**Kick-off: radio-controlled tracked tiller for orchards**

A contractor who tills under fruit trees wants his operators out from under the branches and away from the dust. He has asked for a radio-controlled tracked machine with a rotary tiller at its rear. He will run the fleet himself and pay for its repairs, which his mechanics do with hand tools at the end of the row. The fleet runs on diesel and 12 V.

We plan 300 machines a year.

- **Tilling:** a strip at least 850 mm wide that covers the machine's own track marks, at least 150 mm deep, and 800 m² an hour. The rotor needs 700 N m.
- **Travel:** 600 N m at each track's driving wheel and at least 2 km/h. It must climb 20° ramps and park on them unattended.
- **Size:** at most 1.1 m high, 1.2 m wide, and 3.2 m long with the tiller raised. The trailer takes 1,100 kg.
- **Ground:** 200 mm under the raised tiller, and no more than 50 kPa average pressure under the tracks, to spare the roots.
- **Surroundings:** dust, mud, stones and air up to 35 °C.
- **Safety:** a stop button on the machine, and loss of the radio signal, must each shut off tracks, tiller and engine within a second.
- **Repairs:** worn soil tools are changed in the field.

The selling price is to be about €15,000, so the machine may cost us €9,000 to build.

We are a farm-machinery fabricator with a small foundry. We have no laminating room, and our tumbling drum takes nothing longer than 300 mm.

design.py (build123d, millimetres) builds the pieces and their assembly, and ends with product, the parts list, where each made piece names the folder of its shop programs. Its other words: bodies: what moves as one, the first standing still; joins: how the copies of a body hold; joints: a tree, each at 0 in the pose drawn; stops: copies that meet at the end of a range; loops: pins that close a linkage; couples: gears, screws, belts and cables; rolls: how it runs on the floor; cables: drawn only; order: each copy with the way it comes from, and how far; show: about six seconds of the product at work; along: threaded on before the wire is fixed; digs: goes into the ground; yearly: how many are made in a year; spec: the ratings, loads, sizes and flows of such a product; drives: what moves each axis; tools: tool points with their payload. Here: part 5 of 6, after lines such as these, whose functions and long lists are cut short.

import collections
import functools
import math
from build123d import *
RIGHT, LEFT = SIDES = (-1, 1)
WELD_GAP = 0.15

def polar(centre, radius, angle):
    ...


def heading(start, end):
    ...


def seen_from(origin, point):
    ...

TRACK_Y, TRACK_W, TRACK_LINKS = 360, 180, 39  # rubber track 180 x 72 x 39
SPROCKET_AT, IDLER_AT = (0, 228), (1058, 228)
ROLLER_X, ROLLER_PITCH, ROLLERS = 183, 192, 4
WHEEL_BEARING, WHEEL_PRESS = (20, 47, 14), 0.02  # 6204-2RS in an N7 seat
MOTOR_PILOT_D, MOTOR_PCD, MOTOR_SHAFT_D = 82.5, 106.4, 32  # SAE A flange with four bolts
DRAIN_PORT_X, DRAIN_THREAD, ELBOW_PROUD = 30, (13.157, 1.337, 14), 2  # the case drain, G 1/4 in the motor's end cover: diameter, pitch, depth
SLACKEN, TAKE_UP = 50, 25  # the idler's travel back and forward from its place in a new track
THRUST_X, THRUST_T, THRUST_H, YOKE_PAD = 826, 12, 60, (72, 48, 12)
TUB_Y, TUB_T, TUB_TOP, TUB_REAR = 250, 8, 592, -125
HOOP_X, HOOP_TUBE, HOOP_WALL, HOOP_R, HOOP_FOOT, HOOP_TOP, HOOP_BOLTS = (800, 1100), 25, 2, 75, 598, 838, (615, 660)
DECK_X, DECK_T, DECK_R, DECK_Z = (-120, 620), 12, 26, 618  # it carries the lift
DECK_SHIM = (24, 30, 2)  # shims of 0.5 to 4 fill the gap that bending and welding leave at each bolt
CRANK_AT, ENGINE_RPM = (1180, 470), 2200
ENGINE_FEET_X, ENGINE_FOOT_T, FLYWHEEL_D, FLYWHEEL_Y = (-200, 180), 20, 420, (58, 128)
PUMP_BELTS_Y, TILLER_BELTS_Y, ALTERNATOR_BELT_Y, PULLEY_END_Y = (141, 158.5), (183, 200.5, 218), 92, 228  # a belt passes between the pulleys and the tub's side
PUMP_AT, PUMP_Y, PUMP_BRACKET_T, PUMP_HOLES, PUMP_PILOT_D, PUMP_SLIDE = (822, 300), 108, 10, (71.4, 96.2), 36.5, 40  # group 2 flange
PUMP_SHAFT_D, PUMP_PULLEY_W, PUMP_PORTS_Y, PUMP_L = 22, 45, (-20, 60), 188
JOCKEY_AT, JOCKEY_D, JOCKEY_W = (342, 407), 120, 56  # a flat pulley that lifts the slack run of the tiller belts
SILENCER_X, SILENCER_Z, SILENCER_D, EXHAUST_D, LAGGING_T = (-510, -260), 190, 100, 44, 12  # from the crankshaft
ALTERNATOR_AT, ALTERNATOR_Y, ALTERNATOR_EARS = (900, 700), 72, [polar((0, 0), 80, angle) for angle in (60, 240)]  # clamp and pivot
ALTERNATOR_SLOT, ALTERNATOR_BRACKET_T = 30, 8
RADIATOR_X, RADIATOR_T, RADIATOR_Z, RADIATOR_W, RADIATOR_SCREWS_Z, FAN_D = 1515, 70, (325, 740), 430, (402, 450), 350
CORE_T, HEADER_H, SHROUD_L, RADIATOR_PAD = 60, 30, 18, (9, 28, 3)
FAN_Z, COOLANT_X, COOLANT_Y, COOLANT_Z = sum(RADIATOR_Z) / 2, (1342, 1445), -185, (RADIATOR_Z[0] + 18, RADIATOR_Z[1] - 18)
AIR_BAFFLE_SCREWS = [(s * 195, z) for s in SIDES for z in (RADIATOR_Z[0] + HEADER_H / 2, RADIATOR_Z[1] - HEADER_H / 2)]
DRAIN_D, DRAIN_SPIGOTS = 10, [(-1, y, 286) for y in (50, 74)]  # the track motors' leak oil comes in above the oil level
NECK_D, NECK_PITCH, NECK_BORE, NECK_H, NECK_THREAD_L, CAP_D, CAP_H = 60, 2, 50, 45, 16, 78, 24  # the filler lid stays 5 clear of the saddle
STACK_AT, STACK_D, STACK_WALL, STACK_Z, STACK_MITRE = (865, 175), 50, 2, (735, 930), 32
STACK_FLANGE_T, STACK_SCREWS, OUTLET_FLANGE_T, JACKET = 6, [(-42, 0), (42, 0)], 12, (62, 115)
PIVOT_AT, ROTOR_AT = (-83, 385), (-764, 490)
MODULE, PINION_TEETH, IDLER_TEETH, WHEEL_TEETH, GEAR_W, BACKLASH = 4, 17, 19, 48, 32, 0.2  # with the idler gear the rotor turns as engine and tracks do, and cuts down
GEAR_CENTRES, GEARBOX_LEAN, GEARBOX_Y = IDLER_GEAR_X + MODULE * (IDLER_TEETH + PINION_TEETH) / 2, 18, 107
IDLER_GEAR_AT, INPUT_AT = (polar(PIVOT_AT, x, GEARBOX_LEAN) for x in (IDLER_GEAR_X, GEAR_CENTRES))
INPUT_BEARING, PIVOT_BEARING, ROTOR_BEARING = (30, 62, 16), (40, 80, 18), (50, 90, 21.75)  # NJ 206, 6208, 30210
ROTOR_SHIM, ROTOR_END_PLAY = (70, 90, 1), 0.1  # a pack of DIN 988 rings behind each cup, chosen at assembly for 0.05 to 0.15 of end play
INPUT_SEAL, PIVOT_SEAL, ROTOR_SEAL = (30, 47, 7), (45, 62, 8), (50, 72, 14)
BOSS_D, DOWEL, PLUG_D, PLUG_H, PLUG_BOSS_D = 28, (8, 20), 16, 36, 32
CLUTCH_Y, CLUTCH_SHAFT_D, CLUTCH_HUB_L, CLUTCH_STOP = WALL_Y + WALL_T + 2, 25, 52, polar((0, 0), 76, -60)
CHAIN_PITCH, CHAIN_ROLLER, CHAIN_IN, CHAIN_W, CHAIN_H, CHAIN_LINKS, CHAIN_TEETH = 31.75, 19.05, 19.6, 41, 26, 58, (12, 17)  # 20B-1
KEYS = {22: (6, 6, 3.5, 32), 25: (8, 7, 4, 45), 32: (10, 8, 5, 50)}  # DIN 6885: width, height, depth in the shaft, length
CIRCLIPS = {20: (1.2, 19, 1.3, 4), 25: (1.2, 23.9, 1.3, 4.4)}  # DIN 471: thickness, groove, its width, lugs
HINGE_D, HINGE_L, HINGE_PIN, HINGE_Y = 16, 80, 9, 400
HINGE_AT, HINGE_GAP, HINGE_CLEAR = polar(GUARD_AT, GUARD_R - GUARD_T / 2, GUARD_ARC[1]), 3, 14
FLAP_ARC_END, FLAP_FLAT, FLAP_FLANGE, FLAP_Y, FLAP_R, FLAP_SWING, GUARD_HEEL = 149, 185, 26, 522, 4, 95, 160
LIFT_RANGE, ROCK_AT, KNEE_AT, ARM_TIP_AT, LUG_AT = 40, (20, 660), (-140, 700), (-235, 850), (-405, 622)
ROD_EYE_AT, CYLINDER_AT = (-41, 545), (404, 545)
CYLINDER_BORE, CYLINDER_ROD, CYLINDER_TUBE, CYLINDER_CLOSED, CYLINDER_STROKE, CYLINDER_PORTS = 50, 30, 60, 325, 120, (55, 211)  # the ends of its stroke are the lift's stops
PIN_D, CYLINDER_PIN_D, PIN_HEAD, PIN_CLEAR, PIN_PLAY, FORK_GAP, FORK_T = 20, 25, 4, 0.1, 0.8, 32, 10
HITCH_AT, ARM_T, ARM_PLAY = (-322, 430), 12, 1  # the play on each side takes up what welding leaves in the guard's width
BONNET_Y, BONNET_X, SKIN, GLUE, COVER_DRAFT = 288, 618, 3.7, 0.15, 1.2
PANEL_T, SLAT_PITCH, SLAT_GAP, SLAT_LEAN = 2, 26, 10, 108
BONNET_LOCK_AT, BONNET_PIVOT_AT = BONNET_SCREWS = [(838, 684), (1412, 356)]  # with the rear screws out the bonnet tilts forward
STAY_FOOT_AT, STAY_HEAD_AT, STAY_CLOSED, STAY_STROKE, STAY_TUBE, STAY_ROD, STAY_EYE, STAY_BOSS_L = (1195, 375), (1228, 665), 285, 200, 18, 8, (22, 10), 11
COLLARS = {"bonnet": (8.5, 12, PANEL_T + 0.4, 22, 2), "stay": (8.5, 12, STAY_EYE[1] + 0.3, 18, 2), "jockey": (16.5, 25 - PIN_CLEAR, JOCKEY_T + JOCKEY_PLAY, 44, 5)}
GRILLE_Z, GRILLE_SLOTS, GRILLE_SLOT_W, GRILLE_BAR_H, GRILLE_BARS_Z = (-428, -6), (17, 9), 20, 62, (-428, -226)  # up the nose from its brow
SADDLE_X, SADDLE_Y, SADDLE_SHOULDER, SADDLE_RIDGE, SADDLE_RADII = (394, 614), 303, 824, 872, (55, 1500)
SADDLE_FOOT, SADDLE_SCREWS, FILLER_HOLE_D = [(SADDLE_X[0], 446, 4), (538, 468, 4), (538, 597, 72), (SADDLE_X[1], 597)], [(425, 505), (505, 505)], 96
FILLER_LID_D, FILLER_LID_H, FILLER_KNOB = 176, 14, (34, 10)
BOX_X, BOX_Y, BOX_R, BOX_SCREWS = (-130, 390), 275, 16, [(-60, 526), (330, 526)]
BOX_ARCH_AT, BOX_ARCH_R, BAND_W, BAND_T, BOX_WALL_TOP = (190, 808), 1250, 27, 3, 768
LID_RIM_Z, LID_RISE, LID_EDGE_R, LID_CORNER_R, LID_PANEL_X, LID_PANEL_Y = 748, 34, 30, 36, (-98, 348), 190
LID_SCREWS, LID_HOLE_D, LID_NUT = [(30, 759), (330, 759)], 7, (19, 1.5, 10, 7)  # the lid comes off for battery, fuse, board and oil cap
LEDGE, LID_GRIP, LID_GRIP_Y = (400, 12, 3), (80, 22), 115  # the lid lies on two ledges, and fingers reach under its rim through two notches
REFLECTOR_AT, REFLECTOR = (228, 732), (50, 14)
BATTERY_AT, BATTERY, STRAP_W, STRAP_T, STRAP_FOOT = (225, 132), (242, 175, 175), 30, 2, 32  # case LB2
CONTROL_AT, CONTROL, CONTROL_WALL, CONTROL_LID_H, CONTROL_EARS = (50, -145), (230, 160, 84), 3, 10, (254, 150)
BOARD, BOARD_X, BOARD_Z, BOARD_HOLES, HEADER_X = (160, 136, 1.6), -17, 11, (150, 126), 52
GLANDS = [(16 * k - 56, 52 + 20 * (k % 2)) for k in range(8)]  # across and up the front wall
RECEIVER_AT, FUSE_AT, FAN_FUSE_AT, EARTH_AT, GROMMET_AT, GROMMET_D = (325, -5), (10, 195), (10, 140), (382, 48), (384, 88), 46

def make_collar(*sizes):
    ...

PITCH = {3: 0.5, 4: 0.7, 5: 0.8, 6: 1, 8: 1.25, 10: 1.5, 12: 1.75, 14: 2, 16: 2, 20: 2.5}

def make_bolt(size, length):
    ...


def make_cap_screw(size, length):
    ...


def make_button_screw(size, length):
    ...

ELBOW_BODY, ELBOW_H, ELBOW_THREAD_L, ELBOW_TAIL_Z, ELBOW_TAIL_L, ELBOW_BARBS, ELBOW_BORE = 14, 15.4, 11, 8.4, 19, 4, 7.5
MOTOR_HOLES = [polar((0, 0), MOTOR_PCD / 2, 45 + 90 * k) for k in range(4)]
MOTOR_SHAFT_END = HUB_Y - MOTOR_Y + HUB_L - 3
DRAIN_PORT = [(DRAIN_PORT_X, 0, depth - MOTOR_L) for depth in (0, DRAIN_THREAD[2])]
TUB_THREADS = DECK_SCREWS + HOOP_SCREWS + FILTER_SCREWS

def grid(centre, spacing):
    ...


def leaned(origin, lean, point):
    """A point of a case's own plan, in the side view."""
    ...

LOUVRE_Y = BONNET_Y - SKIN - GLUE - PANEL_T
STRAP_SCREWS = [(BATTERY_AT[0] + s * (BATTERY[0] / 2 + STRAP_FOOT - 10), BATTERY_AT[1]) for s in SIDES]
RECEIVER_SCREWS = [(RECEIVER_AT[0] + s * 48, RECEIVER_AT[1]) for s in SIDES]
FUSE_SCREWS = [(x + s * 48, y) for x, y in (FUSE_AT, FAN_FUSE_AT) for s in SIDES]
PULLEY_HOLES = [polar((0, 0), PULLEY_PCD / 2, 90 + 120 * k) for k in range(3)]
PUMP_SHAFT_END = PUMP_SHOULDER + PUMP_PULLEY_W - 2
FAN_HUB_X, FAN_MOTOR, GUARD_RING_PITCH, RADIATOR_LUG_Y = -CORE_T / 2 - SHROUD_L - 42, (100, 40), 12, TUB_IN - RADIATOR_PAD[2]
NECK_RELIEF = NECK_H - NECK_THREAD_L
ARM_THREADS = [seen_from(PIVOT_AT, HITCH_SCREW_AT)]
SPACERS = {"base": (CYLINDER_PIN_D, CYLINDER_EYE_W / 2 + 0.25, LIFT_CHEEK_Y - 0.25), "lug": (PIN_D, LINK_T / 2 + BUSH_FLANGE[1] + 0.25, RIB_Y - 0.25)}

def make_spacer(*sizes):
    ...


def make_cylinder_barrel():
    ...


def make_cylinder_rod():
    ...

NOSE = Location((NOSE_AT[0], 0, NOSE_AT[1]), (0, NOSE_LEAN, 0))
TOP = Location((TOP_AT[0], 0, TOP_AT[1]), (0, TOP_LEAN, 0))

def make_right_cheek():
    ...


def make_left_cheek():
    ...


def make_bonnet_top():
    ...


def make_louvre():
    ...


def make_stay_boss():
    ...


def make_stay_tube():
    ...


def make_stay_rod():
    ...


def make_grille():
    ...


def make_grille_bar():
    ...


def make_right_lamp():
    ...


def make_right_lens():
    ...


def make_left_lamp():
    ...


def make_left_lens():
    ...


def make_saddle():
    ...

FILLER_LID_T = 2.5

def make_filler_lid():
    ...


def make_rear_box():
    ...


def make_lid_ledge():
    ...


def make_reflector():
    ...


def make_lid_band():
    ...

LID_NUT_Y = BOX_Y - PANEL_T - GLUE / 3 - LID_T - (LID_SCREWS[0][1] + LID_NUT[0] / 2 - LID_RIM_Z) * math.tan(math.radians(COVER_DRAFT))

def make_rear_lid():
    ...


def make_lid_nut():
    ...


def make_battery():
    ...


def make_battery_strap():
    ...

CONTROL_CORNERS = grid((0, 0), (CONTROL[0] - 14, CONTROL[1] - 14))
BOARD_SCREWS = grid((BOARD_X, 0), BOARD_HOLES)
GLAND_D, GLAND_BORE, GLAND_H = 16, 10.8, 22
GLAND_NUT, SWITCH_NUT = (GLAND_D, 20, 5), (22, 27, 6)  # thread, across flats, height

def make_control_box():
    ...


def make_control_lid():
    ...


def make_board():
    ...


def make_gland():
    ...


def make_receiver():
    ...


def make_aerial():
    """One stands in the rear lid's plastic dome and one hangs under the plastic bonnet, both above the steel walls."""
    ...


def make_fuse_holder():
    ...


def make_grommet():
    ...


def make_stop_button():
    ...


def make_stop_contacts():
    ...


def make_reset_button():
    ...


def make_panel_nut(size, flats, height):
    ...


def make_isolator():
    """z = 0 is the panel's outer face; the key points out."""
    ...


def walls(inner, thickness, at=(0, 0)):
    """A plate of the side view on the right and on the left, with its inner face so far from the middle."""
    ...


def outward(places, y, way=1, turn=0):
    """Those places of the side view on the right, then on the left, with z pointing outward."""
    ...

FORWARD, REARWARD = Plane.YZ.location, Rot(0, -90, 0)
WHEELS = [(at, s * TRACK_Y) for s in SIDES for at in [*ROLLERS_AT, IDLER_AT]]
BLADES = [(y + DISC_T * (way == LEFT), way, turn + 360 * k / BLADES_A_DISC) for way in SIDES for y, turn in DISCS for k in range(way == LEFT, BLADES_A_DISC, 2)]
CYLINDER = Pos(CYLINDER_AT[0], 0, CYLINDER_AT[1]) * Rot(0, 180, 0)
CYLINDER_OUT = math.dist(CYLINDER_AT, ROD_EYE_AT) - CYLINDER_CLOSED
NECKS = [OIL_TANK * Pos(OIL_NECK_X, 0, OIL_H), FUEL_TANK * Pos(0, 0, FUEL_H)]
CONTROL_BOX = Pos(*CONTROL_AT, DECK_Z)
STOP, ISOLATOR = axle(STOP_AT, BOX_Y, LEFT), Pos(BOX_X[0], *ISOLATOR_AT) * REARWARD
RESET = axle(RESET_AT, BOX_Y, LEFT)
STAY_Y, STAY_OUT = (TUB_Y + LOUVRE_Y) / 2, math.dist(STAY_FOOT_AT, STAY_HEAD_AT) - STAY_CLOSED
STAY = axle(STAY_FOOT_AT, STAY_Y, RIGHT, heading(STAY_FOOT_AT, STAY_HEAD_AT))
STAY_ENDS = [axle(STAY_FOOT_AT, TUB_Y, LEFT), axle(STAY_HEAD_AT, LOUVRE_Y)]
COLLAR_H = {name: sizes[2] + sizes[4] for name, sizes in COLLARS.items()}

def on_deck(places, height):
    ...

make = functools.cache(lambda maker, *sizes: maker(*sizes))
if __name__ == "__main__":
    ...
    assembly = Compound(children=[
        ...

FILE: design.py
        *[place * make(make_spacer, *SPACERS["lug"]) for place in outward([LUG_AT], SPACERS["lug"][1])],  # Link spacer
        CYLINDER * make_cylinder_barrel(),  # Cylinder barrel-1
        CYLINDER * Pos(CYLINDER_OUT, 0, 0) * make_cylinder_rod(),  # Cylinder rod-1

        Pos(*BATTERY_AT, DECK_Z) * make_battery(),  # Battery-1
        Pos(*BATTERY_AT, DECK_Z) * make_battery_strap(),  # Battery strap-1
        *[place * make(make_bolt, 8, 12) for place in on_deck(STRAP_SCREWS, STRAP_T) + on_deck([EARTH_AT], 0)],  # Battery bolt
        CONTROL_BOX * make_control_box(),  # Control box-1
        CONTROL_BOX * Pos(0, 0, CONTROL[2]) * make_control_lid(),  # Control box lid-1
        *[CONTROL_BOX * Pos(*corner, CONTROL[2] + CONTROL_LID_H) * make(make_cap_screw, 5, 20) for corner in CONTROL_CORNERS],  # Control lid screw
        CONTROL_BOX * Pos(BOARD_X, 0, BOARD_Z) * make_board(),  # Driver board-1
        *[CONTROL_BOX * Pos(*hole, BOARD_Z + BOARD[2]) * make(make_cap_screw, 4, 8) for hole in BOARD_SCREWS],  # Board screw
        *[CONTROL_BOX * Pos(CONTROL[0] / 2, *gland) * FORWARD * make(make_gland) for gland in GLANDS],  # Cable gland
        *[CONTROL_BOX * Pos(CONTROL[0] / 2 - CONTROL_WALL, *gland) * REARWARD * make(make_panel_nut, *GLAND_NUT) for gland in GLANDS],  # Gland nut
        Pos(*RECEIVER_AT, DECK_Z) * make_receiver(),  # Receiver-1
        *[place * make(make_aerial) for place in (Pos(*BATTERY_AT, DECK_Z + BATTERY[2] + STRAP_T), Pos(HOOP_X[1], 0, HOOP_TOP - HOOP_TUBE) * Rot(180, 0, 0))],  # Aerial
        Pos(*FUSE_AT, DECK_Z) * make_fuse_holder(),  # Main fuse-1
        Pos(*FAN_FUSE_AT, DECK_Z) * make_fuse_holder(),  # Fan fuse-1
        *[place * make(make_cap_screw, 6, 12) for place in on_deck(grid(CONTROL_AT, CONTROL_EARS), CONTROL_WALL) + on_deck(RECEIVER_SCREWS + FUSE_SCREWS, 4)],  # Deck screw
        Pos(*GROMMET_AT, DECK_Z) * make_grommet(),  # Grommet-1
        STOP * make_stop_button(),  # Stop button-1
        STOP * Pos(0, 0, -PANEL_T - 6) * make(make_panel_nut, *SWITCH_NUT),  # Stop button nut-1
        STOP * Pos(0, 0, -13) * make_stop_contacts(),  # Stop contacts-1
        RESET * make_reset_button(),  # Reset button-1
        RESET * Pos(0, 0, -PANEL_T - 6) * make(make_panel_nut, *SWITCH_NUT),  # Reset button nut-1
        ISOLATOR * make_isolator(),  # Isolator-1
        ISOLATOR * make(make_panel_nut, *SWITCH_NUT),  # Isolator nut-1

        Location() * make_rear_box(),  # Rear box-1
        *[Pos(sum(BOX_X) / 2, s * (BOX_Y - PANEL_T - LEDGE[1] / 2), LID_RIM_Z - LEDGE[2] - WELD_GAP) * make(make_lid_ledge) for s in SIDES],  # Lid ledge
        *[Pos(BOX_X[0], s * REFLECTOR_AT[0], REFLECTOR_AT[1]) * REARWARD * make(make_reflector) for s in SIDES],  # Reflector
        Location() * make_rear_lid(),  # Rear lid-1
        *[place * make(make_lid_nut) for place in outward(LID_SCREWS, LID_NUT_Y, -1)],  # Lid nut
        *[place * make(make_button_screw, 6, 12) for place in outward(LID_SCREWS, BOX_Y)],  # Lid screw
        *[place * make(make_lid_band) for place in walls(BOX_Y, BAND_T)],  # Rubbing strip
        *[place * make(make_button_screw, 8, 16) for place in outward(BOX_SCREWS, BOX_Y)],  # Rear box screw
        Location() * make_saddle(),  # Saddle-1
        *[place * make(make_button_screw, 8, 16) for place in outward(SADDLE_SCREWS, SADDLE_Y)],  # Saddle screw
        NECKS[1] * Pos(0, 0, NECK_H + 10 + GLUE / 2 + FILLER_LID_T - FILLER_LID_H) * make_filler_lid(),  # Filler lid-1
        TOP * make_bonnet_top(),  # Bonnet top-1
        Location() * make_right_cheek(),  # Right bonnet side-1
        Location() * make_left_cheek(),  # Left bonnet side-1
        *[place * make(make_louvre) for place in walls(LOUVRE_Y, PANEL_T)],  # Louvre
        *[place * make(make_button_screw, 8, 16) for place in outward([BONNET_LOCK_AT], LOUVRE_Y + PANEL_T)],  # Bonnet screw
        *[place * make(make_collar, *COLLARS["bonnet"]) for place in outward([BONNET_PIVOT_AT], LOUVRE_Y)],  # Bonnet collar
        *[place * make(make_button_screw, 8, 16) for place in outward([BONNET_PIVOT_AT], LOUVRE_Y + COLLAR_H["bonnet"])],  # Bonnet pivot screw
        *[place * make(make_stay_boss) for place in STAY_ENDS],  # Stay boss
        *[place * Pos(0, 0, STAY_BOSS_L) * make(make_collar, *COLLARS["stay"]) for place in STAY_ENDS],  # Stay collar
        *[place * Pos(0, 0, STAY_BOSS_L + COLLAR_H["stay"]) * make(make_button_screw, 8, 20) for place in STAY_ENDS],  # Stay screw
        STAY * make_stay_tube(),  # Stay tube-1
        STAY * Pos(STAY_OUT, 0, 0) * make_stay_rod(),  # Stay rod-1
        NOSE * make_grille(),  # Grille-1
        *[NOSE * Pos(0, 0, z) * make(make_grille_bar) for z in GRILLE_BARS_Z],  # Grille bar
        Location() * make_right_lamp(),  # Right lamp-1
        Location() * make_right_lens(),  # Right lamp lens-1
        Location() * make_left_lamp(),  # Left lamp-1
        Location() * make_left_lens(),  # Left lamp lens-1
    ])


# ================================================================ product

S235, S355, C45, ALLOY_STEEL, CASE_STEEL, IRON = "mild steel S235", "structural steel S355", "steel C45", "alloy steel 42CrMo4", "case-hardening steel 16MnCr5", "ductile iron"
BLACK, GREEN, GREEN_PLASTIC, ZINC, BRIGHT = "#1c1c1e paint", "#62d012 paint", "#62d012 plastic", "zinc steel", "steel"


def made(count, material, finish, **more):
    return count, {"material": material, "finish": finish, **more}


def standard(count, name, **more):
    return count, {"bought": name, **more}


def unit(count, name, material, finish, grams, **more):
    return count, {"bought": name, "material": material, "finish": finish, "grams": grams, **more}


def thread(size, start, end, male=False, pitch=None):
    return {"male": male, "d": size, "pitch": pitch or PITCH[size], "from": list(start), "to": list(end)}


def tapped(size, places, top, bottom):
    return [thread(size, (x, y, top), (x, y, bottom)) for x, y in places]


def key(count, diameter):
    width, height, _, length = KEYS[diameter]
    return unit(count, f"round-ended key {width} x {height} x {length} to DIN 6885", ALLOY_STEEL, "bright steel", round(0.0075 * width * height * length))


def circlip(count, diameter, grams):
    thickness, groove, width, _ = CIRCLIPS[diameter]
    return unit(count, f"shaft circlip DIN 471 {diameter} x {thickness}, groove {groove} x {width}", "spring steel", "blackened steel", grams)


def seal(count, sizes, grams):
    return unit(count, "rotary shaft seal {} x {} x {}, type A, nbr".format(*sizes), "rubber NBR", "black rubber", grams)


def rolling_bearing(count, kind, number, sizes, grams):
    return unit(count, "{} bearing {}, {} x {} x {}".format(kind, number, *sizes), "bearing steel 100Cr6", BRIGHT, grams)


def ball_bearing(count, number, sizes, grams):
    return rolling_bearing(count, "deep groove ball", number, sizes, grams)


def screw_plug(count):
    return unit(count, "screw plug DIN908 M16x1.5 with captive seal, steel, hexagon socket 8", S235, ZINC, 22, threads=[thread(PLUG_D, (0, 0, -2.25), (0, 0, -12), True, 1.5)])


def v_belt(count, number, length, grams):
    return unit(count, f"cogged narrow V-belt {number}, outside length {length}", "rubber", "black rubber", grams, flexible=True)


ENGINE = "diesel engine, single cylinder, 23.5 kW at 2200 rpm, counter-clockwise seen on the flywheel, proportional 12 V throttle actuator sprung to stop, water pump, fuel filter, 12 V starter with relay, oil and heat switches"
TRACK_MOTOR = "orbital hydraulic motor 315 cm3, 175 bar, with spring-applied 800 N m disc brake, G 1/4 case drain for motor and brake, SAE A four-bolt flange, 32 mm keyed shaft on taper roller bearings"
PUMP = "tandem gear pump 2 x 11 cm3, 200 bar, common 32 mm inlet, with outrigger bearing"
MANIFOLD = "manifold 2 x 25 l/min, 175 bar: three proportional 4/3 valves 12 V 30 W with bypass compensators, counterbalance, brake shuttle and pilot check valves, lift 5 l/min at 90 bar"
ALTERNATOR = "alternator 14 V 70 A with regulator and pulley"
RADIATOR = "radiator 430 x 415 x 60 with 3 kW oil cooler, shroud, guarded 350 mm fan and brushless fan motor 12 V 360 W with its driver"  # 0.7 m3/s of air at 30 C take 26 kW
CLUTCH = "electromagnetic single-plate clutch 12 V 50 W, 320 N m, with pulley 3 x 5V 280"
CYLINDER_NAME = f"hydraulic cylinder {CYLINDER_BORE}/{CYLINDER_ROD} x {CYLINDER_STROKE}, eye ends for {CYLINDER_PIN_D} mm pins, 180 bar"
HINGE = f"weld-on barrel hinge {HINGE_D} x {HINGE_L} with {HINGE_PIN} mm pin"
ENCLOSURE = "die-cast enclosure 230 x 160 x 94 with flanges and sealed lid, IP66"
STOP_BUTTON = "latching emergency stop switch for a 22 mm hole, 40 mm mushroom head, 2 NC, 10 A"
ISOLATOR_NAME = "battery isolator switch 12 V 250 A with key and nut"
RESET_BUTTON = "push button switch for a 22 mm hole with nut, 1 NO, 3 A, IP67"
JOCKEY = f"flat idler pulley {JOCKEY_D} x {JOCKEY_W} on two sealed ball bearings, with a hub for an M16 bolt"
CASSETTE = "cassette seal {} x {} x {} with three dirt lips and its own running sleeve, nbr".format(*ROTOR_SEAL)
STAY_NAME = f"gas spring {STAY_ROD}/{STAY_TUBE}, stroke {STAY_STROKE}, 50 N, damped end stop, with eyes"
PLUG_THREAD = [thread(PLUG_D, (0, 0, 0), (0, 0, -10), True, 1.5)]
LAMPS = {RIGHT: "LED headlamp, right hand, 12 V 15 W", LEFT: "LED headlamp, left hand, 12 V 15 W"}

# name: number of copies, entry; of pieces on both sides, those on the right come first
PARTS = {
    "Floor": made(1, S235, BLACK),
    "Tub side": made(2, S355, BLACK, threads=tapped(8, TUB_THREADS, TUB_T, 0)),
    "Bulkhead": made(2, S355, BLACK),
    "Rail bearer": made(1, S355, BLACK),
    "Cross tube": made(2, S355, BLACK),
    "Inner beam plate": made(2, S355, BLACK),
    "Motor sleeve": made(2, S355, BLACK),
    "Outer beam plate": made(2, S355, BLACK),
    "Beam cap": made(2, S235, BLACK),
    "Thrust plate": made(2, S355, BLACK),
    "Engine rail": made(2, S355, BLACK),
    "Shelf": made(1, S355, BLACK),
    "Pump bracket": made(1, S355, BLACK),
    "Gearbox wall": made(1, S355, BLACK),
    "Jockey post": made(1, S355, BLACK),
    "Trunnion": made(2, S355, BLACK),
    "Bonnet boss": made(4, S235, BLACK),
    "Saddle boss": made(4, S235, BLACK),
    "Rear box boss": made(4, S235, BLACK),
    "Skirt boss": made(8, S235, BLACK),
    "Hoop": made(2, S235, BLACK),
    "Hoop screw": standard(8, "ISO4762 M8x12"),
    "Bonnet pad": unit(2, "self-adhesive EPDM foam strip 25 x 19, 100 long", "foam", "black foam", 7),
    "Deck": made(1, S355, BLACK),
    "Lift bracket": made(2, S355, BLACK),
    "Battery stop": made(2, S235, BLACK),
    "Deck shim": unit(8, "slotted shim {} x {} x {} for an M8 bolt".format(*DECK_SHIM), S235, ZINC, 9),
    "Deck bolt": standard(8, "ISO4017 M8x25"),

    "Track": unit(2, f"rubber track {TRACK_W} x 72 x {TRACK_LINKS} with steel cores and cords", "rubber", "#202024 rubber", 28000, flexible=True),
    "Roller": made(8, IRON, BLACK),
    "Idler": made(2, IRON, BLACK),
    "Roller axle": made(8, ALLOY_STEEL, BRIGHT),
    "Idler axle": made(2, ALLOY_STEEL, BRIGHT),
    "Wheel bearing inner": ball_bearing(20, "6204-2RS", WHEEL_BEARING, 32),
    "Wheel bearing outer": ball_bearing(20, "6204-2RS", WHEEL_BEARING, 74),
    "Axle circlip": circlip(20, 20, 1.3),
    "Axle bolt": standard(20, "ISO4017 M12x25"),
    "Yoke": made(2, S355, BLACK),
    "Yoke pad": made(2, S355, BLACK),
    "Tension bolt": standard(2, "ISO4017 M16x180"),
    "Yoke nut": standard(2, "ISO4032 M16"),
    "Tension nut": standard(2, "ISO4032 M16"),
    "Tension lock nut": standard(2, "ISO4032 M16"),
    "Track motor": unit(2, TRACK_MOTOR, "cast iron", BLACK, 13000, threads=[*tapped(12, MOTOR_HOLES, 0, -18), thread(DRAIN_THREAD[0], *DRAIN_PORT, pitch=DRAIN_THREAD[1])]),
    "Track motor shaft": unit(2, TRACK_MOTOR, "steel", BRIGHT, 1300, threads=tapped(10, [(0, 0)], MOTOR_SHAFT_END, MOTOR_SHAFT_END - 25)),
    "Motor screw": standard(8, "ISO4762 M12x25"),
    "Drain elbow": unit(2, f"elbow hose barb fitting R1/4, hose {DRAIN_D} mm, steel, with thread sealant", S235, ZINC, 31,
                        threads=[{**thread(DRAIN_THREAD[0], (0, 0, 0), (0, 0, -ELBOW_THREAD_L), True, DRAIN_THREAD[1]), "taper": "1:16"}]),
    "Hub key": key(2, MOTOR_SHAFT_D),
    "Sprocket hub": made(2, ALLOY_STEEL, "blackened steel"),
    "Sprocket": made(2, "wear steel 450 HB", BLACK),
    "Sprocket screw": standard(12, "ISO4762 M10x35", finish="blackened steel"),
    "End washer": made(3, S235, "blackened steel"),
    "End bolt": standard(3, "ISO4017 M10x25", finish="blackened steel"),
    "Skirt": made(2, S235, GREEN),
    "Skirt screw": standard(8, "ISO7380 M8x16", finish=GREEN),

    "Engine": unit(1, ENGINE, "cast iron", "#3a3d42 paint", 150000,
                   threads=[thread(8, (ALTERNATOR_AT[0] - CRANK_AT[0] + x, ALTERNATOR_Y, ALTERNATOR_AT[1] - CRANK_AT[1] + z),
                                   (ALTERNATOR_AT[0] - CRANK_AT[0] + x, ALTERNATOR_Y + ALTERNATOR_BRACKET_T, ALTERNATOR_AT[1] - CRANK_AT[1] + z)) for x, z in ALTERNATOR_EARS[1:]]
                   + tapped(8, [(STACK_AT[0] - CRANK_AT[0] + x, STACK_AT[1] + y) for x, y in STACK_SCREWS], STACK_Z[0] - CRANK_AT[1], STACK_Z[0] - CRANK_AT[1] - OUTLET_FLANGE_T)),
    "Crankshaft": unit(1, ENGINE, "cast iron", "#8a2a22 paint", 55000, threads=tapped(10, PULLEY_HOLES, FLYWHEEL_Y[1] - 50, FLYWHEEL_Y[1] - 72)),
    "Engine washer": standard(4, "ISO7089 M14"),
    "Engine bolt": standard(4, "ISO4017 M14x40"),
    "Engine pulley": made(1, "cast iron", "blackened steel"),
    "Pulley screw": standard(3, "ISO4762 M10x30"),
    "Exhaust stack": made(1, "stainless steel 304", "#59626e steel"),
    "Stack flange": made(1, "stainless steel 304", "#59626e steel"),
    "Stack screw": standard(2, "ISO4762 M8x16"),
    "Stack jacket": unit(1, f"exhaust heat jacket of glass-fibre felt for a {STACK_D} mm pipe, {JACKET[1]} long, 600 C, with stainless lacing wire", "glass fibre", "#3a3d42 fabric", 60),
    "Silencer jacket": unit(1, f"exhaust heat blanket of {LAGGING_T} mm glass-fibre felt, foil faced, 600 C, with stainless lacing wire", "glass fibre felt", "aluminium", 350),
    "Alternator": unit(1, ALTERNATOR, "aluminium", "aluminium", 2900),
    "Alternator rotor": unit(1, ALTERNATOR, "steel", ZINC, 1300),
    "Alternator pivot screw": standard(1, "ISO4762 M8x20"),
    "Alternator clamp screw": standard(1, "ISO4762 M8x30"),
    "Alternator nut": standard(1, "ISO7040 M8"),
    "Alternator belt": v_belt(1, "AVX13", 1600, 170),
    "Pump belt": v_belt(2, "5VX470", 1194, 200),
    "Tiller belt": v_belt(3, "5VX1120", 2845, 485),
    "Jockey arm": made(1, S355, BLACK),
    "Jockey collar": made(1, S235, ZINC),
    "Jockey pivot bolt": standard(1, "ISO4017 M16x30"),
    "Jockey nut": made(1, S235, ZINC),
    "Jockey circlip": circlip(1, PIN_D, 1.3),
    "Jockey screw": standard(1, "ISO4017 M12x200"),
    "Jockey hub": unit(1, JOCKEY, "steel", ZINC, 400),
    "Jockey pulley": unit(1, JOCKEY, "steel", ZINC, 1500),
    "Jockey bolt": standard(1, "ISO4017 M16x100"),
    "Pump": unit(1, PUMP, "aluminium", "aluminium", 4200, threads=tapped(8, grid((0, 0), PUMP_HOLES), 0, -16)),
    "Pump shaft": unit(1, PUMP, "steel", BRIGHT, 480, threads=tapped(10, [(0, 0)], PUMP_SHAFT_END, PUMP_SHAFT_END - 25)),
    "Pump washer": standard(4, "ISO7089 M8"),
    "Pump bolt": standard(4, "ISO4017 M8x25"),
    "Pump key": key(1, PUMP_SHAFT_D),
    "Pump pulley": made(1, "cast iron", "blackened steel"),

    "Radiator": unit(1, RADIATOR, "aluminium", BLACK, 11000, threads=[thread(8, (0, s * RADIATOR_LUG_Y, z - FAN_Z), (0, s * (RADIATOR_LUG_Y - 20), z - FAN_Z)) for s in SIDES for z in RADIATOR_SCREWS_Z]
                     + [thread(6, (RADIATOR_T / 2, y, z - FAN_Z), (RADIATOR_T / 2 - 14, y, z - FAN_Z)) for y, z in AIR_BAFFLE_SCREWS]),
    "Fan": unit(1, RADIATOR, "PA6-GF30", "black plastic", 450),
    "Radiator pad": unit(4, "self-adhesive rubber washer {} x {} x {}".format(*RADIATOR_PAD), "rubber EPDM", "black rubber", 2),
    "Radiator bolt": standard(4, "ISO4017 M8x25"),
    "Air baffle": made(1, S235, BLACK),
    "Air baffle screw": standard(4, "ISO7380 M6x12"),
    "Valve block": unit(1, MANIFOLD, "aluminium", "aluminium", 9000),
    "Valve screw": standard(4, "ISO4762 M8x16"),
    "Return filter": unit(1, "in-line oil return filter 60 l/min, 10 micron, with bypass, serviced from the top", "aluminium", "aluminium", 1300),
    "Filter screw": standard(2, "ISO4762 M8x16"),
    "Oil tank top": made(1, S235, BLACK),
    "Oil tank side": made(2, S235, BLACK),
    "Oil spigot": made(1, S235, BLACK),
    "Suction spigot": made(1, S235, BLACK),
    "Drain spigot": made(2, S235, BLACK),
    "Tank baffle": made(1, S235, BLACK),
    "Tank boss": made(2, S235, BLACK),
    "Drain plug": screw_plug(1),
    "Sight glass": unit(1, "oil sight glass M16x1.5 with captive seal", "aluminium", "aluminium", 12, threads=PLUG_THREAD),
    "Fuel tank top": made(1, S235, BLACK),
    "Fuel tank side": made(2, S235, BLACK),
    "Fuel spigot": made(2, S235, BLACK),
    "Filler neck": made(2, S235, BLACK, threads=[thread(NECK_D, (0, 0, NECK_H), (0, 0, NECK_RELIEF), True, NECK_PITCH)]),
    "Filler cap": unit(2, "vented tank cap M60 x 2 with NBR gasket", "PA6", "black plastic", 60, threads=[thread(NECK_D, (0, 0, 10 - CAP_H), (0, 0, 0), pitch=NECK_PITCH)]),
    "Tank bolt": standard(8, "ISO4017 M8x12"),

    "Gearbox half": made(2, IRON, BLACK),
    "Dowel": standard(4, "ISO2338 8x20"),
    "Oil plug": screw_plug(6),
    "Breather": unit(2, "breather plug M16x1.5 with splash baffle, filter and captive seal", S235, ZINC, 35, threads=PLUG_THREAD),
    "Gearbox bolt": standard(2, "ISO4017 M8x40"),
    "Gearbox nut": standard(2, "ISO7040 M8"),
    "Gearbox mounting bolt": standard(4, "ISO4017 M12x110"),
    "Input shaft": made(1, CASE_STEEL, BRIGHT),
    "Input bearing inner": rolling_bearing(2, "cylindrical roller", "NJ206", INPUT_BEARING, 60),
    "Input bearing outer": rolling_bearing(2, "cylindrical roller", "NJ206", INPUT_BEARING, 140),
    "Input seal": seal(1, INPUT_SEAL, 15),
    "Input end cap": unit(1, "sealing end cap 47 x 7, nbr", "rubber NBR", "black rubber", 16),
    "Idler gear": made(1, CASE_STEEL, BRIGHT),
    "Idler gear bearing inner": rolling_bearing(2, "cylindrical roller", "NJ206", INPUT_BEARING, 60),
    "Idler gear bearing outer": rolling_bearing(2, "cylindrical roller", "NJ206", INPUT_BEARING, 140),
    "Idler gear end cap": unit(2, "sealing end cap 47 x 7, nbr", "rubber NBR", "black rubber", 16),
    "Clutch key": key(1, CLUTCH_SHAFT_D),
    "Clutch coil": unit(1, CLUTCH, "steel", ZINC, 3200),
    "Clutch pulley": unit(1, CLUTCH, "steel", "blackened steel", 13000),
    "Clutch circlip": circlip(1, CLUTCH_SHAFT_D, 1.9),
    "Clutch stop bolt": standard(1, "ISO4017 M8x25"),
    "Belt guard": made(1, S235, BLACK),
    "Belt guard screw": standard(2, "ISO4762 M6x12"),
    "Pivot shaft": made(1, ALLOY_STEEL, BRIGHT),
    "Gear wheel": made(1, CASE_STEEL, BRIGHT),
    "Small chain sprocket": unit(1, "sprocket 20B-1, 12 teeth, hardened, splined hub 8 x 36 x 40 to ISO 14", ALLOY_STEEL, "blackened steel", 1800),
    "Pivot bearing inner": ball_bearing(4, 6208, PIVOT_BEARING, 115),
    "Pivot bearing outer": ball_bearing(4, 6208, PIVOT_BEARING, 255),
    "Pivot seal": seal(2, PIVOT_SEAL, 25),
    "Pivot end cap": unit(2, "sealing end cap 62 x 8, nbr", "rubber NBR", "black rubber", 28),
    "Chain case half": made(2, IRON, BLACK),
    "Case bolt": standard(12, "ISO4017 M8x30", finish="blackened steel"),
    "Case nut": standard(12, "ISO7040 M8", finish="blackened steel"),
    "Pillar bolt": standard(2, "ISO4017 M10x100"),
    "Guard bolt": standard(2, "ISO4017 M10x100"),
    "Pillar nut": standard(4, "ISO7040 M10"),
    "Chain": unit(1, f"roller chain 20B-1, loop of {CHAIN_LINKS} links with a connecting link", "steel", BRIGHT, 6900),
    "Tension leaf": made(1, "spring steel", BRIGHT),
    "Shoe": made(1, S355, BLACK),
    "Share shank": made(1, S355, BLACK),
    "Share": made(1, "wear steel 450 HB", BLACK),
    "Rotor shaft": made(1, ALLOY_STEEL, BRIGHT),
    "Large chain sprocket": unit(1, "sprocket 20B-1, 17 teeth, hardened, splined hub 8 x 56 x 62 to ISO 14", ALLOY_STEEL, "blackened steel", 4000),
    "Rotor bearing inner": rolling_bearing(2, "taper roller", 30210, ROTOR_BEARING, 362),
    "Rotor bearing outer": rolling_bearing(2, "taper roller", 30210, ROTOR_BEARING, 178),
    "Rotor shim": unit(2, "shim ring pack {} x {} x {}, steel, DIN 988, from rings of 0.1, 0.15, 0.2, 0.3, 0.5 and 1".format(*ROTOR_SHIM), "steel strip, cold rolled", BRIGHT, 20),
    "Rotor seal": unit(2, CASSETTE, "rubber NBR", "black rubber", 50),
    "Seal sleeve": unit(2, CASSETTE, "steel", BRIGHT, 40),

    "Rotor tube": made(2, S355, BLACK),
    "Dirt cup": made(2, S235, BLACK),
    "Cross bolt": standard(4, "ISO4017 M12x90"),
    "Cross nut": standard(4, "ISO7040 M12"),
    "Blade disc": made(6, S355, BLACK),
    "Right blade": made(12, ALLOY_STEEL, BLACK),
    "Left blade": made(12, ALLOY_STEEL, BLACK),
    "Blade bolt": standard(48, "ISO4017 M10x30", finish="blackened steel"),
    "Blade nut": standard(48, "ISO7040 M10", finish="blackened steel"),
    "Guard": made(1, S235, GREEN),
    "Guard end": made(2, S235, GREEN),
    "Guard rib": made(2, S355, GREEN),
    "Guard tube": made(2, S355, GREEN),
    "Hitch lug": made(2, S355, BLACK),
    "Lift lug": made(2, S355, BLACK),
    "Hinge pin half": unit(2, HINGE, S235, GREEN, 74),
    "Hinge socket half": unit(2, HINGE, S235, GREEN, 45),
    "Tail flap": made(1, S235, GREEN),

    "Lower arm": made(2, S355, BLACK, threads=tapped(12, ARM_THREADS, ARM_T, 0)),
    "Hitch bolt": standard(2, "ISO4017 M20x60"),
    "Hitch washer": standard(2, "ISO7089 M20"),
    "Hitch nut": standard(2, "ISO7040 M20"),
    "Hitch screw": standard(2, "ISO4762 M12x30", finish="blackened steel"),
    "Hitch screw washer": standard(2, "ISO7089 M12", finish="blackened steel"),
    "Lift arm": made(2, S355, BLACK),
    "Lift arm hub": made(1, S355, BLACK),
    "Lift link": made(1, S355, BLACK),
    "Bush": made(8, "phosphor bronze", "bronze"),
    "Link pin": made(1, C45, "blackened steel"),
    "Lug pin": made(1, C45, "blackened steel"),
    "Lift arm pin": made(1, C45, "blackened steel"),
    "Rod pin": made(1, C45, "blackened steel"),
    "Cylinder pin": made(1, C45, "blackened steel"),
    "Pin circlip": circlip(5, PIN_D, 1.3),
    "Cylinder circlip": circlip(2, CYLINDER_PIN_D, 1.9),
    "Cylinder spacer": made(2, S235, "blackened steel"),
    "Link spacer": made(2, S235, "blackened steel"),
    "Cylinder barrel": unit(1, CYLINDER_NAME, "steel", BLACK, 3290),
    "Cylinder rod": unit(1, CYLINDER_NAME, "steel", "chrome", 2270),

    "Battery": unit(1, "lead-acid starter battery 12 V 60 Ah, case LB2", "PP", "black plastic", 14500),
    "Battery strap": made(1, S235, BLACK),
    "Battery bolt": standard(3, "ISO4017 M8x12"),
    "Control box": unit(1, ENCLOSURE, "aluminium", "grey paint", 950, threads=tapped(4, BOARD_SCREWS, BOARD_Z, 2) + tapped(5, CONTROL_CORNERS, CONTROL[2], CONTROL[2] - 14)),
    "Control box lid": unit(1, "lid with gasket for the enclosure 230 x 160, IP66", "aluminium", "grey paint", 350),
    "Control lid screw": standard(4, "ISO4762 M5x20"),
    "Driver board": made(1, "FR4", "green"),
    "Board screw": standard(4, "ISO4762 M4x8"),
    "Cable gland": unit(8, "cable gland M16 x 1.5, cable 4.5 to 10 mm, nylon, IP68", "PA6", "black plastic", 7, threads=[thread(GLAND_D, (0, 0, 0), (0, 0, -8), True, 1.5)]),
    "Gland nut": unit(8, "gland lock nut M16 x 1.5, nylon", "PA6", "black plastic", 1, threads=[thread(GLAND_D, (0, 0, 0), (0, 0, GLAND_NUT[2]), pitch=1.5)]),
    "Receiver": unit(1, "radio receiver 2.4 GHz, 12 V 1 W, 400 m, two aerial sockets, serial output and a stop contact that opens 0.5 s after the link is lost", "ABS", "black plastic", 140),
    "Aerial": unit(2, "stub aerial 2.4 GHz with self-adhesive foot and coaxial lead", "ABS", "black plastic", 15),
    "Main fuse": unit(1, "fuse holder with MIDI fuse 32 V 30 A", "PA6", "black plastic", 70),
    "Fan fuse": unit(1, "fuse holder with MIDI fuse 32 V 40 A", "PA6", "black plastic", 70),
    "Deck screw": standard(10, "ISO4762 M6x12"),
    "Grommet": unit(1, f"rubber grommet for a {GROMMET_D} mm hole, {DECK_T} mm panel", "rubber EPDM", "black rubber", 11),
    "Stop button": unit(1, STOP_BUTTON, "PA6", "red plastic", 28, threads=[thread(22, (0, 0, -13), (0, 0, -0.5), True, 1.5)]),
    "Stop button nut": unit(1, STOP_BUTTON, "PA6", "grey plastic", 4, threads=[thread(22, (0, 0, 0), (0, 0, 6), pitch=1.5)]),
    "Stop contacts": unit(1, STOP_BUTTON, "PA6", "grey plastic", 28),
    "Reset button": unit(1, RESET_BUTTON, "PA6", "blue plastic", 25, threads=[thread(22, (0, 0, -35), (0, 0, -0.5), True, 1.5)]),
    "Reset button nut": unit(1, RESET_BUTTON, "PA6", "grey plastic", 4, threads=[thread(22, (0, 0, 0), (0, 0, 6), pitch=1.5)]),
    "Isolator": unit(1, ISOLATOR_NAME, "PA6", "black plastic", 150, threads=[thread(22, (0, 0, 0), (0, 0, 12), True, 1.5)]),
    "Isolator nut": unit(1, ISOLATOR_NAME, "PA6", "black plastic", 4, threads=[thread(22, (0, 0, 0), (0, 0, 6), pitch=1.5)]),

    "Rear box": made(1, S235, GREEN),
    "Lid ledge": made(2, S235, GREEN),
    "Reflector": unit(2, f"self-adhesive round reflector {REFLECTOR[0]} mm", "acrylic", "#b4501e plastic", 25),
    "Rear lid": made(1, "ASA", GREEN_PLASTIC),
    "Lid nut": unit(4, "bonding collar M6 on a 19 mm round base, stainless", "stainless steel 304", BRIGHT, 5, threads=tapped(6, [(0, 0)], 0, LID_NUT[3])),
    "Lid screw": standard(4, "ISO7380 M6x12", finish=GREEN),
    "Rubbing strip": made(2, "rubber EPDM", "#1e1f2a rubber"),
    "Rear box screw": standard(4, "ISO7380 M8x16", finish=GREEN),
    "Saddle": made(1, S235, GREEN),
    "Saddle screw": standard(4, "ISO7380 M8x16", finish=GREEN),
    "Filler lid": made(1, "ASA", GREEN_PLASTIC),
    "Bonnet top": made(1, "ASA", GREEN_PLASTIC),
    "Right bonnet side": made(1, "ASA", GREEN_PLASTIC),
    "Left bonnet side": made(1, "ASA", GREEN_PLASTIC),
    "Louvre": made(2, S235, BLACK),
    "Bonnet screw": standard(2, "ISO7380 M8x16", finish="blackened steel"),
    "Bonnet collar": made(2, S235, "blackened steel"),
    "Bonnet pivot screw": standard(2, "ISO7380 M8x16", finish="blackened steel"),
    "Stay boss": made(2, S235, BLACK),
    "Stay collar": made(2, S235, ZINC),
    "Stay screw": standard(2, "ISO7380 M8x20"),
    "Stay tube": unit(1, STAY_NAME, "steel", BLACK, 160),
    "Stay rod": unit(1, STAY_NAME, "steel", "chrome", 120),
    "Grille": made(1, S235, BLACK),
    "Grille bar": made(2, S235, GREEN),
    "Right lamp": unit(1, LAMPS[RIGHT], "PC-ABS", "black plastic", 380),
    "Right lamp lens": unit(1, LAMPS[RIGHT], "PC", "#e8ecef plastic", 90),
    "Left lamp": unit(1, LAMPS[LEFT], "PC-ABS", "black plastic", 380),
    "Left lamp lens": unit(1, LAMPS[LEFT], "PC", "#e8ecef plastic", 90),
}
SIDE_NAMES = {RIGHT: "right", LEFT: "left"}
ABOVE, BELOW, AHEAD, BEHIND, FROM_RIGHT, FROM_LEFT = (0, 0, 1), (0, 0, -1), (1, 0, 0), (-1, 0, 0), (0, -1, 0), (0, 1, 0)


def some(name, *numbers):
    return [f"{name}-{k}" for k in numbers]


def every(*names):
    return [f"{name}-{k + 1}" for name in names for k in range(PARTS[name][0])]


def on(s, *names):
    """The copies on that side."""
    return [copy for name in names for copy in every(name)[(s == LEFT) * PARTS[name][0] // 2:][:PARTS[name][0] // 2]]


def xyz(at, y=0):
    return [at[0], y, at[1]]


def slanted(angle):
    return tuple(xyz(polar((0, 0), 1, angle)))


# ---------------------------------------------------------------- bodies and joints
WHEEL_NAMES = [f"{SIDE_NAMES[s]} {name}" for s in SIDES for name in [*(f"roller {k + 1}" for k in range(ROLLERS)), "idler"]]
WHEEL_COPIES = [copy for s in SIDES for copy in on(s, "Roller", "Idler")]
AXLES = [copy for s in SIDES for copy in on(s, "Roller axle", "Idler axle")]
ACROSS, NUT_TURN, LOCK_NUT_TURN, UNSCREW = [0, 1, 0], 360 * SLACKEN / PITCH[16], 360 * TAKE_UP / PITCH[16], 360 * 30 / PITCH[8]


def stay_angle(length):
    """The angle at the bonnet's pivot between the ends of a stay of that length."""
    foot, head = (math.dist(BONNET_PIVOT_AT, end) for end in (STAY_FOOT_AT, STAY_HEAD_AT))
    return math.degrees(math.acos((foot ** 2 + head ** 2 - length ** 2) / (2 * foot * head)))


BONNET_TILT = stay_angle(STAY_CLOSED + STAY_STROKE) - stay_angle(STAY_CLOSED + STAY_OUT)  # past its balance, so it stays open
STAY_SWING = heading(STAY_FOOT_AT, STAY_HEAD_AT) - heading(STAY_FOOT_AT, leaned(BONNET_PIVOT_AT, -BONNET_TILT, seen_from(BONNET_PIVOT_AT, STAY_HEAD_AT)))


def at_wheel(k, *names):
    """The copies at both ends of the k-th wheel."""
    return [copy for name in names for copy in some(name, 2 * k + 1, 2 * k + 2)]


def hinge(name, parent, at, y=0, axis=ACROSS, body=None, **more):
    return {"name": name, "type": "hinge", "on": parent, "moves": body or name, "at": xyz(at, y), "axis": axis, **more}


BODIES = {
    "frame": ["Floor-1"],
    "crankshaft": every("Crankshaft", "Engine pulley", "Pulley screw"),
    "pump": every("Pump shaft", "Pump key", "Pump pulley") + ["End washer-3", "End bolt-3"],
    "alternator": every("Alternator rotor"),
    "fan": every("Fan"),
    "input shaft": every("Input shaft", "Input bearing inner", "Clutch key", "Clutch pulley", "Clutch circlip"),
    "idler gear": every("Idler gear", "Idler gear bearing inner"),
    "pivot shaft": every("Pivot shaft", "Gear wheel", "Small chain sprocket", "Pivot bearing inner"),
    "tiller": every("Chain case half", "Case bolt", "Case nut", "Pillar bolt", "Guard bolt", "Pillar nut", "Chain", "Rotor bearing outer", "Rotor seal", "Guard", "Guard end", "Guard rib", "Guard tube",
                    "Hitch lug", "Lift lug", "Hinge pin half", "Lower arm", "Hitch bolt", "Hitch washer", "Hitch nut", "Hitch screw", "Hitch screw washer", "Lug pin", "Link spacer", "Tension leaf",
                    "Shoe", "Share shank", "Share", "Rotor shim")
    + some("Dowel", 3, 4) + some("Oil plug", 2, 4, 6) + some("Pivot bearing outer", 1, 2) + some("Bush", 1, 2) + ["Pivot seal-1", "Pivot end cap-1", "Pin circlip-2", "Breather-2"],
    "rotor": every("Rotor shaft", "Large chain sprocket", "Rotor bearing inner", "Seal sleeve", "Rotor tube", "Dirt cup", "Cross bolt", "Cross nut", "Blade disc", "Right blade", "Left blade",
                   "Blade bolt", "Blade nut"),
    "tail flap": every("Tail flap", "Hinge socket half"),
    "lift arm": every("Lift arm", "Lift arm hub", "Rod pin") + some("Bush", 3, 4) + ["Link pin-1", "Pin circlip-1", "Cylinder circlip-1"],
    "lift link": every("Lift link") + some("Bush", 5, 6, 7, 8),
    "cylinder": every("Cylinder barrel"),
    "piston": every("Cylinder rod"),
    "jockey": every("Jockey pulley"),
    "bonnet": every("Bonnet top", "Right bonnet side", "Left bonnet side", "Louvre", "Grille", "Grille bar", "Right lamp", "Right lamp lens", "Left lamp", "Left lamp lens")
    + ["Stay boss-2", "Stay collar-2", "Stay screw-2"],
    "stay": every("Stay tube"),
    "stay rod": every("Stay rod"),
}
JOINTS = [
    hinge("lift", "frame", PIVOT_AT, axis=[0, -1, 0], body="tiller", range=[0, LIFT_RANGE]),
    hinge("rotor", "tiller", ROTOR_AT),
    hinge("tail flap", "tiller", HINGE_AT, range=[0, FLAP_SWING], holds_by="load"),
    hinge("lift arm", "frame", ROCK_AT, axis=[0, -1, 0], range=[0, 55]),
    hinge("lift link", "lift arm", ARM_TIP_AT, range=[0, 63]),
    hinge("cylinder", "frame", CYLINDER_AT, range=[-2.5, 0]),
    {"name": "piston", "type": "slide", "on": "cylinder", "moves": "piston", "at": xyz(ROD_EYE_AT), "axis": [-1, 0, 0], "range": [-CYLINDER_OUT, CYLINDER_STROKE - CYLINDER_OUT]},
    hinge("pivot shaft", "frame", PIVOT_AT, GEARBOX_Y),
    hinge("idler gear", "frame", IDLER_GEAR_AT, GEARBOX_Y, [0, -1, 0]),
    hinge("input shaft", "frame", INPUT_AT, GEARBOX_Y),
    hinge("crankshaft", "frame", CRANK_AT, 50),
    hinge("pump", "frame", PUMP_AT, PUMP_Y),
    hinge("alternator", "frame", ALTERNATOR_AT, ALTERNATOR_Y),
    hinge("fan", "frame", (RADIATOR_X + FAN_HUB_X, FAN_Z), axis=[1, 0, 0]),
    hinge("jockey", "frame", JOCKEY_AT, TILLER_BELTS_Y[1]),
    hinge("bonnet", "frame", BONNET_PIVOT_AT, range=[0, BONNET_TILT], after={f"{side} bonnet screw": UNSCREW for side in SIDE_NAMES.values()}),
    hinge("stay", "frame", STAY_FOOT_AT, STAY_Y, range=[0, STAY_SWING]),
    {"name": "stay rod", "type": "slide", "on": "stay", "moves": "stay rod", "at": xyz(STAY_HEAD_AT, STAY_Y), "axis": slanted(heading(STAY_FOOT_AT, STAY_HEAD_AT)), "range": [-STAY_OUT, STAY_STROKE - STAY_OUT]},
]
COUPLES = [
    {"follows": "pivot shaft", "drive": "rotor", "between": ["Small chain sprocket-1", "Large chain sprocket-1"], "belt": "Chain-1"},
    {"follows": "idler gear", "drive": "pivot shaft", "ratio": WHEEL_TEETH / IDLER_TEETH, "between": ["Idler gear-1", "Gear wheel-1"]},
    {"follows": "input shaft", "drive": "idler gear", "ratio": IDLER_TEETH / PINION_TEETH, "between": ["Input shaft-1", "Idler gear-1"]},
    {"follows": "crankshaft", "drive": "input shaft", "between": ["Engine pulley-1", "Clutch pulley-1"], "belt": "Tiller belt-1"},
    {"follows": "pump", "drive": "crankshaft", "between": ["Pump pulley-1", "Engine pulley-1"], "belt": "Pump belt-1"},
    {"follows": "jockey", "drive": "crankshaft", "between": ["Jockey pulley-1", "Engine pulley-1"], "belt": "Tiller belt-1", "crossed": True},
    {"follows": "alternator", "drive": "crankshaft", "between": ["Alternator rotor-1", "Crankshaft-1"], "belt": "Alternator belt-1"},
]
STOPS = [{"joint": "tail flap", "at": 0, "between": ["Tail flap-1", "Guard end-1"]}, {"joint": "bonnet", "at": 0, "between": ["Bonnet top-1", "Bonnet pad-1"]},
         {"joint": "bonnet", "at": BONNET_TILT, "between": ["Stay rod-1", "Stay tube-1"]}]
for s, side in SIDE_NAMES.items():
    idler, end = ROLLERS if s == RIGHT else 2 * ROLLERS + 1, 1 if s == RIGHT else 2
    BODIES[f"{side} sprocket"] = on(s, "Track motor shaft", "Hub key", "Sprocket hub", "Sprocket", "Sprocket screw") + [f"End washer-{end}", f"End bolt-{end}"]
    BODIES[f"{side} adjuster"] = on(s, "Yoke", "Yoke pad", "Tension bolt", "Yoke nut", "Idler axle") + at_wheel(idler, "Wheel bearing inner", "Axle circlip", "Axle bolt")
    BODIES |= {f"{side} {name.lower()}": on(s, name) for name in ("Tension nut", "Tension lock nut", "Bonnet screw")}
    JOINTS += [hinge(f"{side} sprocket", "frame", SPROCKET_AT, s * TRACK_Y),
               {"name": f"{side} adjuster", "type": "slide", "on": "frame", "moves": f"{side} adjuster", "at": xyz(IDLER_AT, s * TRACK_Y), "axis": [1, 0, 0], "range": [-SLACKEN, TAKE_UP],
                "after": {f"{side} tension nut": NUT_TURN, f"{side} tension lock nut": LOCK_NUT_TURN}},
               {"name": f"{side} tension nut", "type": "screw", "on": f"{side} adjuster", "moves": f"{side} tension nut", "at": [THRUST_X + THRUST_T, s * TRACK_Y, IDLER_AT[1]], "axis": [1, 0, 0],
                "pitch": PITCH[16], "range": [0, NUT_TURN]},
               {"name": f"{side} tension lock nut", "type": "screw", "on": f"{side} adjuster", "moves": f"{side} tension lock nut", "at": [THRUST_X, s * TRACK_Y, IDLER_AT[1]], "axis": [-1, 0, 0],
                "pitch": PITCH[16], "range": [0, LOCK_NUT_TURN]},
               {"name": f"{side} bonnet screw", "type": "screw", "on": "frame", "moves": f"{side} bonnet screw", "at": xyz(BONNET_LOCK_AT, s * LOUVRE_Y), "axis": [0, s, 0],
                "pitch": PITCH[8], "range": [0, UNSCREW], "comes_out": True}]
for k, ((at, y), name, copy) in enumerate(zip(WHEELS, WHEEL_NAMES, WHEEL_COPIES)):
    side = name.split()[0]
    BODIES[name] = [copy, *at_wheel(k, "Wheel bearing outer")]
    JOINTS += [hinge(name, f"{side} adjuster" if at == IDLER_AT else "frame", at, y)]
    COUPLES += [{"follows": name, "drive": f"{side} sprocket", "between": [copy, f"Sprocket-{1 + (y > 0)}"], "belt": f"Track-{1 + (y > 0)}"}]


# ---------------------------------------------------------------- joins
def joined(how, these, those):
    return [[a, b, how] for a in these for b in those]


def paired(how, these, those):
    return [[a, b, how] for a, b in zip(these, those, strict=True)]


# Welds are MIG fillets; the stainless stack is TIG welded. Hitch screws and the bolts of blades, gearbox and track motors are of class 10.9, the others 8.8.
# Screws in tapped holes get thread locker, the jockey's screw a nylon locking strip, and the joint faces of both cases a liquid gasket
JOINS = joined("weld", every("Floor", "Bulkhead", "Rail bearer", "Cross tube"), every("Tub side")) + joined("weld", every("Bulkhead", "Rail bearer", "Pump bracket", "Gearbox wall"), ["Floor-1"])
JOINS += joined("weld", every("Inner beam plate", "Outer beam plate", "Shelf"), every("Cross tube")) + joined("weld", every("Engine rail"), every("Bulkhead", "Rail bearer"))
JOINS += joined("weld", ["Gearbox wall-1"], ["Cross tube-1"]) + joined("weld", every("Lift bracket", "Battery stop"), ["Deck-1"]) + paired("glue", every("Bonnet pad"), every("Hoop"))
JOINS += [["Jockey post-1", "Cross tube-2", "weld"], ["Jockey circlip-1", "Jockey nut-1", "snap"]] + paired("weld", every("Yoke pad"), every("Yoke")) + joined("glue", every("Radiator pad"), ["Radiator-1"])
for s in SIDES:
    JOINS += joined("weld", on(s, "Beam cap", "Thrust plate"), on(s, "Inner beam plate", "Outer beam plate")) + joined("weld", on(s, "Skirt boss"), on(s, "Outer beam plate"))
    JOINS += joined("weld", on(s, "Trunnion", "Bonnet boss", "Saddle boss", "Rear box boss"), on(s, "Tub side")) + joined("weld", on(s, "Blade disc", "Dirt cup"), on(s, "Rotor tube"))
    JOINS += joined("weld", on(s, "Guard end", "Guard rib", "Hitch lug"), on(s, "Guard tube")) + joined("weld", on(s, "Motor sleeve"), on(s, "Inner beam plate", "Tub side"))
for k, copy in enumerate(WHEEL_COPIES):
    JOINS += joined("press", at_wheel(k, "Wheel bearing outer"), [copy]) + joined("press", at_wheel(k, "Wheel bearing inner"), [AXLES[k]])
    JOINS += joined("snap", at_wheel(k, "Axle circlip"), [AXLES[k]])
for tank, neck in (("Oil", 1), ("Fuel", 2)):
    JOINS += joined("weld", every(f"{tank} tank side", f"{tank} spigot") + [f"Filler neck-{neck}"], every(f"{tank} tank top")) + [[*every(f"{tank} tank side"), "weld"]]
JOINS += joined("weld", every("Suction spigot", "Drain spigot", "Tank boss", "Tank baffle"), ["Oil tank top-1"]) + joined("weld", ["Tank baffle-1"], every("Oil tank side"))
JOINS += [["Exhaust stack-1", "Stack flange-1", "weld"], ["Stack jacket-1", "Exhaust stack-1", "tie"], ["Silencer jacket-1", "Engine-1", "tie"]] + joined("weld", every("Shoe", "Share"), ["Share shank-1"])
JOINS += joined("press", every("Input bearing inner"), ["Input shaft-1"]) + joined("press", every("Pivot bearing inner"), ["Pivot shaft-1"]) + joined("press", every("Rotor bearing inner", "Seal sleeve"), ["Rotor shaft-1"])
# the outer rings slide into their bores, so the cases close by hand; all get retaining compound but the taper bearings' cups, which must settle on their shims
JOINS += paired("glue", every("Input bearing outer", "Idler gear bearing outer"), 2 * every("Gearbox half")) + paired("glue", every("Pivot bearing outer"), every("Chain case half", "Gearbox half"))
JOINS += paired("press", every("Rotor seal", "Idler gear end cap"), every("Chain case half", "Gearbox half")) + joined("press", every("Idler gear bearing inner"), ["Idler gear-1"])
JOINS += paired("press", every("Input end cap", "Input seal", "Pivot seal", "Pivot end cap"), some("Gearbox half", 1, 2) + ["Chain case half-2", "Gearbox half-1", "Chain case half-1", "Gearbox half-2"])
JOINS += paired("press", every("Dowel"), some("Gearbox half", 1, 1) + some("Chain case half", 2, 2)) + [["Clutch circlip-1", "Input shaft-1", "snap"]]
JOINS += joined("weld", every("Guard end", "Guard rib", "Lift lug", "Hinge pin half"), ["Guard-1"]) + joined("weld", every("Hinge socket half"), ["Tail flap-1"])
JOINS += joined("weld", every("Lift arm"), ["Lift arm hub-1"]) + paired("press", every("Bush"), every("Lower arm") + 2 * ["Lift arm hub-1"] + 4 * ["Lift link-1"])
JOINS += paired("snap", every("Pin circlip", "Cylinder circlip"), every("Link pin", "Lug pin", "Lift arm pin", "Trunnion", "Rod pin", "Cylinder pin"))
JOINS += paired("press", every("Link pin", "Lug pin", "Lift arm pin", "Rod pin", "Cylinder pin"), ["Lift arm-1", "Lift lug-1", "Lift bracket-1", "Lift arm-1", "Lift bracket-1"])
JOINS += joined("weld", every("Lid ledge"), ["Rear box-1"]) + paired("weld", every("Stay boss"), ["Tub side-2", "Louvre-2"]) + paired("glue", every("Aerial"), ["Battery strap-1", "Hoop-2"])
# the pieces of each cover are bonded with polyurethane; the covers themselves come off with their screws
JOINS += joined("glue", every("Rubbing strip", "Reflector"), ["Rear box-1"]) + joined("glue", every("Lid nut"), ["Rear lid-1"]) + [["Filler lid-1", "Filler cap-2", "glue"], ["Grommet-1", "Deck-1", "snap"]] + joined("glue", every("Grille bar"), ["Grille-1"])
for s, side in SIDE_NAMES.items():
    JOINS += joined("glue", every("Bonnet top", "Grille", f"{side.title()} lamp") + on(s, "Louvre"), every(f"{side.title()} bonnet side"))
    JOINS += paired("glue", every(f"{side.title()} lamp lens"), every(f"{side.title()} lamp"))


# ---------------------------------------------------------------- order of assembly
def put(copies, way, travel, **more):
    return [{"put": copies if isinstance(copies, list) else [copies], "from": list(way), "travel": travel, **more}]


def first(copy):
    return [{"put": copy if isinstance(copy, list) else [copy]}]


def by_way(copies, *moves):
    return [{"put": copies if isinstance(copies, list) else [copies], "path": [list(move) for move in moves]}]


def wound(copies):
    # tracks and belts are endless and are levered on while their adjusters are slack; the chain is laid round and closed by a link
    return [{"put": copies, "in_place": "wound"}]


def group(name, steps):
    return [{"group": name, "steps": steps}]


def from_sides(travel, *names, way=1):
    return [step for s in SIDES for step in put(on(s, *names), (0, s * way, 0), travel)]


def bearing(name, k, way, travel):
    return put([f"{name} bearing inner-{k}", f"{name} bearing outer-{k}"], way, travel)


def wheel_steps(k):
    return (first(AXLES[k]) + bearing("Wheel", 2 * k + 1, FROM_RIGHT, 50) + put(f"Axle circlip-{2 * k + 1}", FROM_RIGHT, 35) + put(WHEEL_COPIES[k], FROM_LEFT, 130)
            + bearing("Wheel", 2 * k + 2, FROM_LEFT, 50) + put(f"Axle circlip-{2 * k + 2}", FROM_LEFT, 35))


def half_rotor_steps(s):
    steps = first(on(s, "Rotor tube")) + put(on(s, "Dirt cup"), (0, -s, 0), 20) + [step for disc in on(s, "Blade disc") for step in put(disc, (0, s, 0), 400)]
    for k, (y, way, turn) in enumerate(BLADES):
        if y * s > 0:
            out = xyz(polar((0, 0), 250, turn + 80))
            steps += put(every("Right blade", "Left blade")[k], slanted(turn + 35), 120)
            steps += by_way(some("Blade bolt", 2 * k + 1, 2 * k + 2), (0, 32 * way, 0), out) + by_way(some("Blade nut", 2 * k + 1, 2 * k + 2), (0, -14 * way, 0), out)
    return steps


def singly(copies, way, travel):
    return [step for copy in copies for step in put(copy, way, travel)]


def tank_steps(tank, neck, side_ways, spigot_way, inside=(), fittings=()):
    steps = [*first(f"{tank} tank top-1"), *inside]
    for side, way in zip(every(f"{tank} tank side"), side_ways):
        steps += put(side, way, 100)
    return group(f"{tank.lower()} tank", [*steps, *put(f"Filler neck-{neck}", ABOVE, 20), *put(every(f"{tank} spigot"), spigot_way, 20), *fittings])


ORDER = first("Floor-1") + put(every("Bulkhead", "Rail bearer"), ABOVE, 120) + from_sides(50, "Tub side") + put(every("Cross tube"), FROM_RIGHT, 700)
for s, side in SIDE_NAMES.items():
    ORDER += group(f"{side} motor plate", first(on(s, "Inner beam plate")) + put(on(s, "Motor sleeve"), (0, -s, 0), 20)) + put(f"@{side} motor plate", (0, s, 0), 160)
ORDER += put(every("Thrust plate"), ABOVE, 90) + from_sides(30, "Outer beam plate") + put(every("Beam cap"), ABOVE, 30)
ORDER += put(every("Engine rail", "Shelf", "Pump bracket", "Gearbox wall", "Jockey post"), ABOVE, 560) + from_sides(20, "Bonnet boss", "Saddle boss", "Rear box boss", "Skirt boss")
ORDER += put("Stay boss-1", FROM_LEFT, 20) + from_sides(20, "Trunnion")
for s in SIDES:
    ORDER += group(f"{SIDE_NAMES[s]} yoke", first(on(s, "Yoke")) + put(on(s, "Yoke pad"), BEHIND, 20) + put(on(s, "Tension bolt"), AHEAD, 190) + put(on(s, "Yoke nut"), BEHIND, 170)
                   + put(on(s, "Tension nut"), BEHIND, 90))
    ORDER += put(f"@{SIDE_NAMES[s]} yoke", AHEAD, 300) + put(on(s, "Tension lock nut"), BEHIND, 60)
for k, name in enumerate(WHEEL_NAMES):
    ORDER += group(name, wheel_steps(k)) + put(f"@{name}", AHEAD if "idler" in name else BELOW, 140)
